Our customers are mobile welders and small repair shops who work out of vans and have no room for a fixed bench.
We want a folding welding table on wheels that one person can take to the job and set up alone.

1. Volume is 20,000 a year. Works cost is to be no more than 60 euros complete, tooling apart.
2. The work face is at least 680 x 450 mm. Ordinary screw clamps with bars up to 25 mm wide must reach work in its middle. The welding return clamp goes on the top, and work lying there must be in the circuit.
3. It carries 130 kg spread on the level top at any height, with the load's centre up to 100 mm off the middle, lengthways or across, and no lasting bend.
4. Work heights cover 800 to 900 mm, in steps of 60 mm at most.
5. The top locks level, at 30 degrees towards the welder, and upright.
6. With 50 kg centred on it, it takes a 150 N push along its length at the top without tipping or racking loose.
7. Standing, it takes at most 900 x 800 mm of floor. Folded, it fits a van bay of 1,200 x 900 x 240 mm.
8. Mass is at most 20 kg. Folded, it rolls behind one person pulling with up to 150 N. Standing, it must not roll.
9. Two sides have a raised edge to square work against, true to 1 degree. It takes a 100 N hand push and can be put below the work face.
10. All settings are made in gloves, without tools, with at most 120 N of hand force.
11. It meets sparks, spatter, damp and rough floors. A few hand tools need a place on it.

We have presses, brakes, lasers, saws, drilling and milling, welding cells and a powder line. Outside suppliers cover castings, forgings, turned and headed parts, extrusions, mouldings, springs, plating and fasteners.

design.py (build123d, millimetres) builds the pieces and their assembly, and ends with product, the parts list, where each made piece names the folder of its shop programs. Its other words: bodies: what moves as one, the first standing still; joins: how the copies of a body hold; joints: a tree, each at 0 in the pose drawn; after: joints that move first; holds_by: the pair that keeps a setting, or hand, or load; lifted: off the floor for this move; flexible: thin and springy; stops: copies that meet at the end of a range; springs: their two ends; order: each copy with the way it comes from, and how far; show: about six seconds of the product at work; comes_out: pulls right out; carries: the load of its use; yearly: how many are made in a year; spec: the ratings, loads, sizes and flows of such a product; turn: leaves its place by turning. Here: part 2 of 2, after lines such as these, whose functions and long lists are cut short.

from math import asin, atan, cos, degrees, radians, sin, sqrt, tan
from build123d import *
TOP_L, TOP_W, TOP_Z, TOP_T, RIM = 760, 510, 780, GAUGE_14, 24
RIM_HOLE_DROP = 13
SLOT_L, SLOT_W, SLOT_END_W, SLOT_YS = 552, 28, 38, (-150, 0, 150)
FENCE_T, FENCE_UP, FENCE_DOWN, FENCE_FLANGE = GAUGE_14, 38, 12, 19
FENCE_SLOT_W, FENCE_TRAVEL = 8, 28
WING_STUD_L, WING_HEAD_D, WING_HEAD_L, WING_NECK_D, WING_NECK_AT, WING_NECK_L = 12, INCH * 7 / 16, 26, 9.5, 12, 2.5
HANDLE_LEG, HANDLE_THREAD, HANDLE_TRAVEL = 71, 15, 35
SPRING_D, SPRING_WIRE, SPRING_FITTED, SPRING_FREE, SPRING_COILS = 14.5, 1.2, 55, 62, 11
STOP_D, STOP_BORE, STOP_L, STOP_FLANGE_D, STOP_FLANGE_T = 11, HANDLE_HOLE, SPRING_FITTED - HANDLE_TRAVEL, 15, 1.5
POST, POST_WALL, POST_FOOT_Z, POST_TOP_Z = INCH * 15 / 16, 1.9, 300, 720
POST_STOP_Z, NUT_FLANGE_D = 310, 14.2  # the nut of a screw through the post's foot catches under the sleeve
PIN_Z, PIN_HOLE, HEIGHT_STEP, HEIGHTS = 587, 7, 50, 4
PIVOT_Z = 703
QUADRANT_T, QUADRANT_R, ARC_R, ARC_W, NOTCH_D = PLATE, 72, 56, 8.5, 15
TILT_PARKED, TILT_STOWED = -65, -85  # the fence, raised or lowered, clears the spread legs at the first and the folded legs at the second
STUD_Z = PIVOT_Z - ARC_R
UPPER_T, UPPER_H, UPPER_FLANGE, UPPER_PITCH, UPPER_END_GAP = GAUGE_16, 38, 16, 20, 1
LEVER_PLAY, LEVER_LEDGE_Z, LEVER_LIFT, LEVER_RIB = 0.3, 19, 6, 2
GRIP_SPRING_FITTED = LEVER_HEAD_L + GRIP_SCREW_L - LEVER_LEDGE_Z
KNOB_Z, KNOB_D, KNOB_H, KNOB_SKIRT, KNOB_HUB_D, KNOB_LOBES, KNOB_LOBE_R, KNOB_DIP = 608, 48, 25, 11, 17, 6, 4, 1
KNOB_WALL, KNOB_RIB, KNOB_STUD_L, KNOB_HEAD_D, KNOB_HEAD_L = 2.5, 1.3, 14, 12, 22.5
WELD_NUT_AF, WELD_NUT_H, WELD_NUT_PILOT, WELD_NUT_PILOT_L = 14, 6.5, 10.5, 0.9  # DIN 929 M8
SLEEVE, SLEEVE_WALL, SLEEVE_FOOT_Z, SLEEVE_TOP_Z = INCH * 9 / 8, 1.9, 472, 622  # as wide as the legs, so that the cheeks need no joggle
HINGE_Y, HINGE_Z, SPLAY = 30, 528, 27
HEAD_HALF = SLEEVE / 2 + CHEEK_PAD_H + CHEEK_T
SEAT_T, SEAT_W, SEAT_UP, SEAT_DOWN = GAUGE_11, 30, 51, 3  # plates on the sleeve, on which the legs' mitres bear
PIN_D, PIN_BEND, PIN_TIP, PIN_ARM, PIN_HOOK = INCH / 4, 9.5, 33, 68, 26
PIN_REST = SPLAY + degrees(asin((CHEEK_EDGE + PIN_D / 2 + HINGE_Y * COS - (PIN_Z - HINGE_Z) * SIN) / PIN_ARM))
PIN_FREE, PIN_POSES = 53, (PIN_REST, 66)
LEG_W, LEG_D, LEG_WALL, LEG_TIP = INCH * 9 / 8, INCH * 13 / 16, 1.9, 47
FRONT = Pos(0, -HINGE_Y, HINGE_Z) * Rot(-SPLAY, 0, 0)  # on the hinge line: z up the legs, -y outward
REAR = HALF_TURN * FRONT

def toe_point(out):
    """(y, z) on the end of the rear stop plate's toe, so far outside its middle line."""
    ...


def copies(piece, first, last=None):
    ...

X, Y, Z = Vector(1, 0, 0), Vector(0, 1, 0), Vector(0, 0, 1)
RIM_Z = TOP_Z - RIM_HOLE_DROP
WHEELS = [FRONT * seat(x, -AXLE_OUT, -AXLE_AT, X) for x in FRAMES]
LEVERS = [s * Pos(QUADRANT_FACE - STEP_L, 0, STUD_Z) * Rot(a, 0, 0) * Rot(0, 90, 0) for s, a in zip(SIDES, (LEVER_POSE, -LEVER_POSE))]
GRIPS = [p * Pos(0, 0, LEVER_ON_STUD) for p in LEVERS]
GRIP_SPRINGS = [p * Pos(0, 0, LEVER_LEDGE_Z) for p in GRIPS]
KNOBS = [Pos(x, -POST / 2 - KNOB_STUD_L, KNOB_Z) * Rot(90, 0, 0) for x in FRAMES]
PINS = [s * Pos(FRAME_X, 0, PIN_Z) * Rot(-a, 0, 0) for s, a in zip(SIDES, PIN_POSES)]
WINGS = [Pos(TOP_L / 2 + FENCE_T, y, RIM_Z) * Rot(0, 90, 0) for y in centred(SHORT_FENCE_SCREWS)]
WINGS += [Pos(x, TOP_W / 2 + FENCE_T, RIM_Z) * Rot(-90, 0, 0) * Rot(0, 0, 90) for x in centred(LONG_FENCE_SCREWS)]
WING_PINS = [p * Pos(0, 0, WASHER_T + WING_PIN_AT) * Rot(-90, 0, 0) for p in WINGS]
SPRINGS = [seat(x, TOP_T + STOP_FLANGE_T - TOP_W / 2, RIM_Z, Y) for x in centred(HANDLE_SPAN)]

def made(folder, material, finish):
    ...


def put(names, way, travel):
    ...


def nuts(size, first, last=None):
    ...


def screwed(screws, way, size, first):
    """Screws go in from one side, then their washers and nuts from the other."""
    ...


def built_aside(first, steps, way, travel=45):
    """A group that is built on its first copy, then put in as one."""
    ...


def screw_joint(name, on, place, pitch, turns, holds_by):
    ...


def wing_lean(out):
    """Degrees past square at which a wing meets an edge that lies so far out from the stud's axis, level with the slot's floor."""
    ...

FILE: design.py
SHEET, STEEL, WIRE, BLACK, PLATED = "steel DC01", "mild steel S235", "cold-heading steel C10C", "black paint", "zinc steel"
TOP_STEEL, BOLT_STEEL, SPRING_STEEL = "structural steel S355", "bolt steel 23MnB4", "stainless steel 304"
HANDS = ((1, "right", X), (2, "left", -X))
FRONT_OUT, FRONT_UP = -Plane(FRONT).y_dir, Plane(FRONT).z_dir
REAR_OUT, REAR_UP = -Plane(REAR).y_dir, Plane(REAR).z_dir
LIFT, SINK = (HEIGHTS - 1) * HEIGHT_STEP, SLEEVE_TOP_Z - STUD_Z + UPPER_H / 2
RISE = SLEEVE_FOOT_Z - POST_STOP_Z - NUT_FLANGE_D / 2  # a little past the greatest height
TILT_BACK = -90 - degrees((ARC_W - 8) / 2 / ARC_R)
TILT_FORWARD = 90 + degrees((TOP_Z - RIM - PIVOT_Z - POST / 2 - KNOB_STUD_L - KNOB_H - 1.25) / (TOP_W / 2))  # the rim meets the slackened knobs
FOLD_FRONT = SPLAY + degrees(atan((HINGE_Y - (POST + LEG_D) / 2) / (HINGE_Z - POST_FOOT_Z)))
TOE = Vector(toe_point(SEAT_T / 2)) + Vector(SLEEVE / 2 - HINGE_Y, 0)  # from the rear hinge
FOLD_REAR = SPLAY + degrees(atan(TOE.X / TOE.Y) - asin(LEG_D / 2 / TOE.length))
WING_OVER, WING_IN = -180 - wing_lean(WING_HEAD_D / 2), wing_lean(FENCE_DOWN)
PIN_PULL = PIN_TIP + HEAD_HALF + 4
PINS_SWUNG = {f"{hand} pin.turn": pose - PIN_FREE for (_, hand, _), pose in zip(HANDS, PIN_POSES)}
PINS_HOOKED = {f"{hand} pin.turn": pose - PIN_REST for (_, hand, _), pose in zip(HANDS, PIN_POSES)}
PINS_OUT = {f"{hand} pin.slide": PIN_PULL for _, hand, _ in HANDS}
KNOBS_SLACK = {f"{hand} knob": 360 for _, hand, _ in HANDS}
LEVERS_SLACK = {f"{hand} lever": 1440 for _, hand, _ in HANDS}
WINGS_SLACK = {f"wing screw {i}": 360 for i in (1, 2, 3, 4)}

product = {
    "name": "Folding mobile welding table",
    "yearly": 20000,
    "pieces": {
        "Worktop": made("worktop", TOP_STEEL, PLATED),
        "Rail": made("rail", SHEET, PLATED),
        "Quadrant": made("quadrant", STEEL, PLATED),
        "Long fence": made("long_fence", SHEET, BLACK),
        "Short fence": made("short_fence", SHEET, BLACK),
        "Post": made("post", STEEL, PLATED),
        "Sleeve": made("sleeve", STEEL, BLACK),
        "Cheek": made("cheek", STEEL, BLACK),
        "Front stop plate": made("front_stop", STEEL, BLACK),
        "Rear stop plate": made("rear_stop", STEEL, BLACK),
        "Hinge bolt": made("hinge_bolt", BOLT_STEEL, PLATED),
        "Front leg": made("front_leg", STEEL, BLACK),
        "Rear leg": made("rear_leg", STEEL, BLACK),
        "Upper brace": made("upper_brace", SHEET, BLACK),
        "Front brace": made("front_brace", SHEET, BLACK),
        "Rear brace": made("rear_brace", SHEET, BLACK),
        "Tool rack": made("rack", SHEET, BLACK),
        "Wheel fork": made("fork", SHEET, BLACK),
        "Wheel": made("wheel", "PP", "black plastic"),
        "Axle tube": made("axle", STEEL, PLATED),
        "Foot": made("foot", "TPE", "black plastic"),
        "Clamp lever": made("lever", "PA6-GF30", "#b3201a plastic"),
        "Lever stud": made("lever_stud", WIRE, PLATED),
        "Grip spring": made("grip_spring", SPRING_STEEL, SPRING_STEEL),
        "Star knob": made("knob", "PA6-GF30", "black plastic"),
        "Knob stud": made("knob_stud", WIRE, PLATED),
        "Wing": made("wing", STEEL, PLATED),
        "Wing stud": made("wing_stud", WIRE, PLATED),
        "Safety pin": made("safety_pin", STEEL, PLATED),
        "Handle": made("handle", STEEL, PLATED),
        "Handle spring": made("handle_spring", SPRING_STEEL, SPRING_STEEL),
        "Handle stop": made("handle_stop", WIRE, PLATED),
        # Weld nuts are bought bare, and coated with their tubes: powder on the sleeves, zinc on the posts
        "Weld nut": {"bought": "weld nut DIN 929 M8", "material": STEEL, "finish": "blackened steel", "grams": 6,
                     "threads": [{"male": False, "d": 8, "pitch": 1.25, "from": [0, 0, -WELD_NUT_PILOT_L], "to": [0, 0, WELD_NUT_H]}]},
        "Clinch nut": {"bought": "CLINCH M6", "finish": PLATED},
        "Pan screw": {"bought": "ISO7045 M6x30", "finish": PLATED},
        "Fork screw": {"bought": "ISO7380 M6x30", "finish": PLATED},
        "Button screw": {"bought": "ISO7380 M6x35", "finish": "blackened steel"},
        "Countersunk screw": {"bought": "ISO10642 M5x12", "finish": PLATED},
        "Pivot bolt": {"bought": "hexagon bolt ISO 4014 M8 x 45, part threaded, 8.8, zinc plated", "material": "steel, class 8.8", "finish": PLATED, "grams": 22,
                       "threads": [{"male": True, "d": 8, "pitch": 1.25, "from": [0, 0, -23], "to": [0, 0, -45]}]},
        "Grip screw": {"bought": "shoulder screw 8 x 16, M6, ISO 7379, 12.9", "material": "alloy steel 12.9", "finish": "blackened steel", "grams": 13,
                       "threads": [{"male": True, "d": 6, "pitch": 1, "from": [0, 0, -2.6], "to": [0, 0, -11]}]},
        "Wing pin": {"bought": "slotted spring pin ISO 8752 3 x 10, heavy duty, 6.32 kN", "material": "spring steel", "finish": "oiled spring steel", "grams": 0.3, "flexible": True},
        "Friction washer": {"bought": "plastic washer M8, 8.4 x 16 x 0.8, thin, nylon", "material": "pa66", "finish": "black plastic", "grams": 0.2},
        "Disc spring": {"bought": "disc spring DIN 2093 A, 16 x 8.2 x 0.9, 1010 N", "material": "spring steel 51CrV4", "finish": "phosphated, dark grey", "grams": 1},
        "Quadrant bolt": {"bought": "ISO4017 M8x20", "finish": PLATED},
        **{f"Washer M{d}": {"bought": f"ISO7089 M{d}", "finish": PLATED} for d in (6, 8)},
        "Nut M8": {"bought": "ISO7040 M8", "finish": PLATED},
        **{f"Nut M{d}": {"bought": f"serrated flange nut M{d}, class 8, zinc plated, DIN 6923", "material": "steel, class 8", "finish": PLATED, "grams": grams,
                         "threads": [{"male": False, "d": d, "pitch": pitch, "from": [0, 0, 0], "to": [0, 0, d]}]} for d, pitch, grams in ((5, 0.8, 2), (6, 1, 3.8))},
    },
    "bodies": {
        "heads": copies("Sleeve", 1, 2),  # two weldments, tied only by the leg frames and the posts
        "front legs": ["Front brace-1", *copies("Front leg", 1, 2), *copies("Foot", 1, 2), *copies("Wheel fork", 1, 2), *copies("Pan screw", 1, 4),
                       *copies("Fork screw", 1, 4), *copies("Axle tube", 1, 2), *copies("Pivot bolt", 3, 4), *nuts(6, 1, 4), *nuts(6, 11, 14), *nuts(8, 7, 8)],
        "rear legs": ["Rear brace-1", "Tool rack-1", *copies("Rear leg", 1, 2), *copies("Foot", 3, 4), *copies("Pan screw", 5, 10), *nuts(6, 5, 10)],
        "posts": ["Upper brace-1", *copies("Post", 1, 2), *copies("Weld nut", 3, 4), *copies("Button screw", 1, 6), *copies("Pivot bolt", 1, 2),
                  *copies("Washer M8", 19, 20), *nuts(6, 15, 20), *nuts(8, 5, 6)],
        "top": ["Worktop-1", *copies("Rail", 1, 2), *copies("Quadrant", 1, 2), *copies("Clinch nut", 1, 4), *copies("Countersunk screw", 1, 6),
                *copies("Quadrant bolt", 1, 4), *copies("Handle spring", 1, 2), *copies("Handle stop", 1, 2), *nuts(5, 1, 6), *nuts(8, 9, 12)],
        "handle": ["Handle-1", *nuts(8, 13, 14)],
        "short fence": ["Short fence-1"],
        "long fence": ["Long fence-1"],
        **{f"{hand} wheel": [f"Wheel-{i}"] for i, hand, _ in HANDS},
        **{f"{hand} pin": [f"Safety pin-{i}"] for i, hand, _ in HANDS},
        **{f"{hand} knob": [f"Knob stud-{i}", f"Star knob-{i}"] for i, hand, _ in HANDS},
        **{f"{hand} lever": [f"Lever stud-{i}", f"Grip screw-{i}", f"Grip spring-{i}"] for i, hand, _ in HANDS},
        **{f"{hand} grip": [f"Clamp lever-{i}"] for i, hand, _ in HANDS},
        **{f"wing screw {i}": [f"Wing stud-{i}", f"Wing pin-{i}", f"Washer M6-{i}"] for i in (1, 2, 3, 4)},  # the washer lies loose on the stud
        **{f"wing {i}": [f"Wing-{i}"] for i in (1, 2, 3, 4)},
    },
    "joins": [
        *[[f"{side} stop plate-{i}", f"Sleeve-{i}", "weld"] for side in ("Front", "Rear") for i in (1, 2)],  # MAG, in the grooves along the sleeve's corners
        *[[f"Cheek-{i}", f"Sleeve-{(i + 1) // 2}", "weld"] for i in (1, 2, 3, 4)],  # MAG: a plug weld in the pad, and seams on the sleeve
        *[[f"Weld nut-{i}", tube, "weld"] for i, tube in enumerate(copies("Sleeve", 1, 2) + copies("Post", 1, 2), 1)],  # projection welds
        *[[f"Foot-{i}", tube, "press"] for i, tube in enumerate(copies("Front leg", 1, 2) + copies("Rear leg", 1, 2), 1)],  # two pips also snap into the leg
        *[[f"Clinch nut-{i}", "Worktop-1", "press"] for i in (1, 2, 3, 4)],  # the sheet is squeezed into a groove of the nut
        *[[f"Wing pin-{i}", f"Wing stud-{i}", "press"] for i in (1, 2, 3, 4)],
        *[[f"Handle stop-{i}", "Worktop-1", "weld"] for i in (1, 2)],  # MAG round the flange, on a pin through both holes
        *[[f"Star knob-{i}", f"Knob stud-{i}", "overmould"] for i in (1, 2)],
    ],
    "joints": [
        # Legs, posts and top each have a bolt or sleeve on both sides, and "at" lies midway between the two
        # Folded, both frames lean to the rear, which tucks the wheels in: with the top stowed and the fences down the table is 210 thick
        {"name": "fold front", "type": "hinge", "on": "heads", "moves": "front legs", "at": [0, -HINGE_Y, HINGE_Z], "axis": X, "range": [0, FOLD_FRONT], "lifted": True,
         "holds_by": ["Friction washer-1", "Front leg-1"]},
        {"name": "fold rear", "type": "hinge", "on": "heads", "moves": "rear legs", "at": [0, HINGE_Y, HINGE_Z], "axis": -X, "range": [0, FOLD_REAR], "lifted": True,
         "holds_by": ["Friction washer-2", "Rear leg-2"]},
        *[{"name": f"{hand} wheel", "type": "hinge", "on": "front legs", "moves": f"{hand} wheel", "at": WHEELS[i - 1].position, "axis": X} for i, hand, _ in HANDS],
        # A pin swings on past level, until it meets the knob or the quadrant
        *[{"name": f"{hand} pin", "type": "turn-slide", "on": "heads", "moves": f"{hand} pin", "at": PINS[i - 1].position, "axis": way,
           "range": {"slide": [0, PIN_PULL], "turn": [PIN_POSES[i - 1] - 90, PIN_POSES[i - 1] - PIN_REST]}, "comes_out": True,
           "after": {f"{hand} pin.turn": PIN_POSES[i - 1] - PIN_FREE}, "holds_by": [f"Safety pin-{i}", f"Post-{i}"]} for i, hand, way in HANDS],
        *[screw_joint(f"{hand} knob", "heads", KNOBS[i - 1], 1.25, 8, [f"Knob stud-{i}", f"Post-{i}"]) for i, hand, _ in HANDS],
        # The pins carry the load at the four heights; the knobs take out the play, and hold the empty top while the pins are out
        {"name": "height", "type": "slide", "on": "heads", "moves": "posts", "at": [0, 0, PIN_Z], "axis": Z, "range": [SINK, RISE],
         "after": {**KNOBS_SLACK, **PINS_SWUNG, **PINS_OUT}, "holds_by": ["Knob stud-1", "Post-1"]},
        *[screw_joint(f"{hand} lever", "posts", LEVERS[i - 1], 1.25, 13, [f"Lever stud-{i}", f"Quadrant-{i}"]) for i, hand, _ in HANDS],
        # A grip is pulled out and set back in steps of 60 degrees, so that the hand works it clear of the upright top and of the pin
        *[{"name": f"{hand} grip", "type": "turn-slide", "on": f"{hand} lever", "moves": f"{hand} grip", "at": GRIPS[i - 1].position, "axis": way,
           "range": {"slide": [0, LEVER_LIFT]}, "after": {f"{hand} grip.slide": LEVER_LIFT}, "holds_by": [f"Clamp lever-{i}", f"Lever stud-{i}"]} for i, hand, way in HANDS],
        # The levers alone free the top; its whole swing takes the greatest height. At any height it locks parked while the legs are folded, and then stowed
        {"name": "tilt", "type": "hinge", "on": "posts", "moves": "top", "at": [0, 0, PIVOT_Z], "axis": X, "range": [TILT_BACK, TILT_FORWARD],
         "after": {**KNOBS_SLACK, **PINS_SWUNG, **PINS_OUT, "height": LIFT, **LEVERS_SLACK}, "holds_by": ["Lever stud-1", "Quadrant-1"]},
        *[screw_joint(f"wing screw {i}", "top", p, 1, 8, [f"Washer M6-{i}", "Short fence-1" if i < 3 else "Long fence-1"]) for i, p in enumerate(WINGS, 1)],
        *[{"name": f"wing {i}", "type": "hinge", "on": f"wing screw {i}", "moves": f"wing {i}", "at": p.position, "axis": Plane(p).z_dir,
           "range": [WING_OVER, WING_IN], "holds_by": "hand"} for i, p in enumerate(WING_PINS, 1)],
        *[{"name": f"{kind.lower()} fence", "type": "slide", "on": "top", "moves": f"{kind.lower()} fence", "at": WINGS[i - 1].position, "axis": Z, "range": [-FENCE_TRAVEL, 0],
           "after": {f"wing screw {i}": 360, f"wing screw {i + 1}": 360}, "holds_by": [f"Washer M6-{i}", f"{kind} fence-1"]} for kind, i in (("Short", 1), ("Long", 3))],
        {"name": "handle", "type": "slide", "on": "top", "moves": "handle", "at": [0, -TOP_W / 2, RIM_Z], "axis": -Y, "range": [0, HANDLE_TRAVEL]},
    ],
    "stops": [
        *[{"joint": "fold front", "at": 0, "between": [f"Front leg-{i}", f"Front stop plate-{i}"]} for i in (1, 2)],
        {"joint": "fold front", "at": FOLD_FRONT, "between": ["Front leg-1", "Post-1"]},
        *[{"joint": "fold rear", "at": 0, "between": [f"Rear leg-{i}", f"Rear stop plate-{3 - i}"]} for i in (1, 2)],
        {"joint": "fold rear", "at": FOLD_REAR, "between": ["Rear leg-2", "Rear stop plate-1"]},
        *[{"joint": f"{hand} pin.turn", "at": PIN_POSES[i - 1] - PIN_REST, "between": [f"Safety pin-{i}", f"Cheek-{2 * i}"]} for i, hand, _ in HANDS],
        {"joint": "height", "at": SINK, "between": ["Upper brace-1", "Sleeve-1"]},
        {"joint": "height", "at": RISE, "between": ["Nut M6-19", "Sleeve-1"]},
        *[{"joint": f"{hand} grip.slide", "at": at, "between": [f"Clamp lever-{i}", f"{piece}-{i}"]} for i, hand, _ in HANDS for at, piece in ((0, "Lever stud"), (LEVER_LIFT, "Grip screw"))],
        {"joint": "tilt", "at": TILT_BACK, "between": ["Quadrant-1", "Lever stud-1"]},
        {"joint": "tilt", "at": TILT_FORWARD, "between": ["Worktop-1", "Star knob-1"]},
        *[{"joint": "short fence", "at": at, "between": ["Short fence-1", "Wing stud-1"]} for at in (-FENCE_TRAVEL, 0)],
        *[{"joint": "long fence", "at": at, "between": ["Long fence-1", "Wing stud-3"]} for at in (-FENCE_TRAVEL, 0)],
        *[{"joint": f"wing {i}", "at": at, "between": [f"Wing-{i}", other]} for i in (1, 2, 3, 4)
          for at, other in ((WING_OVER, f"Wing stud-{i}"), (WING_IN, "Short fence-1" if i < 3 else "Long fence-1"))],
        {"joint": "handle", "at": 0, "between": ["Handle-1", "Worktop-1"]},
        {"joint": "handle", "at": HANDLE_TRAVEL, "between": ["Washer M8-13", "Handle stop-1"]},
    ],
    "springs": [
        *[{"copy": f"Handle spring-{i}", "from": ["top", p.position], "to": ["handle", p.position + Y * SPRING_FITTED]} for i, p in enumerate(SPRINGS, 1)],
        *[{"copy": f"Grip spring-{i}", "from": [f"{hand} grip", p.position], "to": [f"{hand} lever", p.position + way * GRIP_SPRING_FITTED]} for (i, hand, way), p in zip(HANDS, GRIP_SPRINGS)],
    ],
    "order": [
        {"put": copies("Sleeve", 1, 2)},
        put(copies("Weld nut", 1, 2), -Y, 10),
        put(copies("Front stop plate", 1, 2), -Y, 10),
        put(copies("Rear stop plate", 1, 2), Y, 10),
        put(["Cheek-1", "Cheek-3"], X, 10),
        put(["Cheek-2", "Cheek-4"], -X, 10),
        put(copies("Friction washer", 1, 8), -Z, 30),
        put(copies("Front leg", 1, 2), -Y, 60),
        put(copies("Rear leg", 1, 2), Y, 60),
        *[step for i, _, way in HANDS for step in (
            put(copies("Washer M8", 13 + 2 * i, 14 + 2 * i), way, 10), put(copies("Hinge bolt", 2 * i - 1, 2 * i), way, 55),
            *[put(copies(piece, 2 * i - 1, 2 * i), -way, 30) for piece in ("Washer M8", "Disc spring", "Nut M8")])],
        put(copies("Foot", 1, 2), -FRONT_UP, 45),
        put(copies("Foot", 3, 4), -REAR_UP, 45),
        put(["Front brace-1"], FRONT_OUT, 30),
        *screwed(copies("Pan screw", 1, 4), FRONT_OUT, 6, 1),
        put(["Rear brace-1", "Tool rack-1"], REAR_OUT, 50),
        *screwed(copies("Pan screw", 5, 10), REAR_OUT, 6, 5),
        put(copies("Wheel fork", 1, 2), FRONT_OUT, 20),
        *screwed(copies("Fork screw", 1, 4), FRONT_OUT, 6, 11),
        *[step for i in (1, 2) for step in built_aside(f"Wheel-{i}", [put([f"Axle tube-{i}"], X, 35)], FRONT_OUT, 60)],
        *screwed(copies("Pivot bolt", 3, 4), X, 8, 7),
        {"group": "posts", "steps": [
            {"put": copies("Post", 1, 2)},
            *[put([f"Weld nut-{i + 2}"], -way, 10) for i, _, way in HANDS],
            put(["Upper brace-1"], -Y, 25),
            *screwed(copies("Button screw", 1, 4), -Y, 6, 15),
            *[step for i, _, way in HANDS for step in (
                put([f"Quadrant-{i}"], way, 10), put([f"Washer M8-{18 + i}"], way, 10), *screwed([f"Pivot bolt-{i}"], way, 8, 4 + i))],
        ]},
        put(["@posts"], Z, SLEEVE_TOP_Z - POST_FOOT_Z + 5),
        *[step for i, _, way in HANDS for step in screwed([f"Button screw-{4 + i}"], way, 6, 18 + i)],
        *[{**put([f"Safety pin-{i}"], way, PIN_PULL + 5), "turn": {"at": PINS[i - 1].position, "axis": -way, "angle": PIN_FREE - PIN_POSES[i - 1]}} for i, _, way in HANDS],
        *[step for i in (1, 2) for step in built_aside(f"Knob stud-{i}", [put([f"Star knob-{i}"], -Y, 25)], -Y)],
        *[step for i, _, way in HANDS for step in built_aside(f"Lever stud-{i}", [put([f"{piece}-{i}"], way, 55) for piece in ("Clamp lever", "Grip spring", "Grip screw")], way)],
        {"group": "top", "steps": [
            {"put": ["Worktop-1"]},
            put(copies("Handle stop", 1, 2), -Z, 30),
            put(copies("Clinch nut", 1, 2), -X, 10),
            put(copies("Clinch nut", 3, 4), -Y, 10),
            put(copies("Rail", 1, 2), -Z, 30),
            *screwed(copies("Countersunk screw", 1, 6), Z, 5, 1),
            {"put": copies("Handle spring", 1, 2), "path": [Y * (STOP_L + 1), -Z * 30]},
            put(["Handle-1"], -Y, HANDLE_LEG + 5),
            put(copies("Washer M8", 13, 14), Y, 15),
            put(copies("Nut M8", 13, 14), Y, 15),
        ]},
        put(["@top"], Z, 40),
        *[step for i, _, way in HANDS for step in screwed(copies("Quadrant bolt", 2 * i - 1, 2 * i), way, 8, 7 + 2 * i)],
        put(["Short fence-1"], X, 10),
        put(["Long fence-1"], Y, 10),
        *[step for i, way in enumerate((X, X, Y, Y), 1) for step in (
            put([f"Washer M6-{i}"], way, 10), *built_aside(f"Wing stud-{i}", [put([f"Wing-{i}"], way, 15), put([f"Wing pin-{i}"], way.cross(Z), 15)], way))],
    ],
    "show": [
        {"move": {**KNOBS_SLACK, **PINS_SWUNG, **WINGS_SLACK}, "seconds": 0.4},
        {"move": {**PINS_OUT, "short fence": -FENCE_TRAVEL, "long fence": -FENCE_TRAVEL}, "seconds": 0.4},
        {"move": {"height": LIFT}, "seconds": 0.8},
        {"move": {"height": 0}, "seconds": 0.6},
        {"move": dict.fromkeys(PINS_OUT, 0), "seconds": 0.3},
        {"move": {**dict.fromkeys([*KNOBS_SLACK, *WINGS_SLACK], 0), **PINS_HOOKED, **LEVERS_SLACK}, "seconds": 0.6},
        {"move": {"tilt": 30}, "seconds": 0.6},
        {"move": dict.fromkeys(["tilt", "wing 3", "wing 4"], TILT_PARKED), "seconds": 0.9},
        {"move": {"fold front": FOLD_FRONT, "fold rear": FOLD_REAR}, "seconds": 0.8},
        {"move": dict.fromkeys(["tilt", "wing 3", "wing 4"], TILT_STOWED), "seconds": 0.4},
        {"move": {**dict.fromkeys(LEVERS_SLACK, 0), "handle": HANDLE_TRAVEL}, "seconds": 0.6},
    ],
    "carries": [{"on": ["Worktop-1"], "newtons": 1470}],
    "spec": {
        "size": [785, 725, TOP_Z - RIM_HOLE_DROP + FENCE_UP],
        "grams": 18300,
        "mates": [["Worktop-1", f"clamp slot {SLOT_W}"]],  # for ordinary screw clamps; it has no standard
        "loads": [{"on": "Handle-1", "newtons": 170, "way": -Y}, {"joint": "right lever", "newtons": 100}],
    },
}
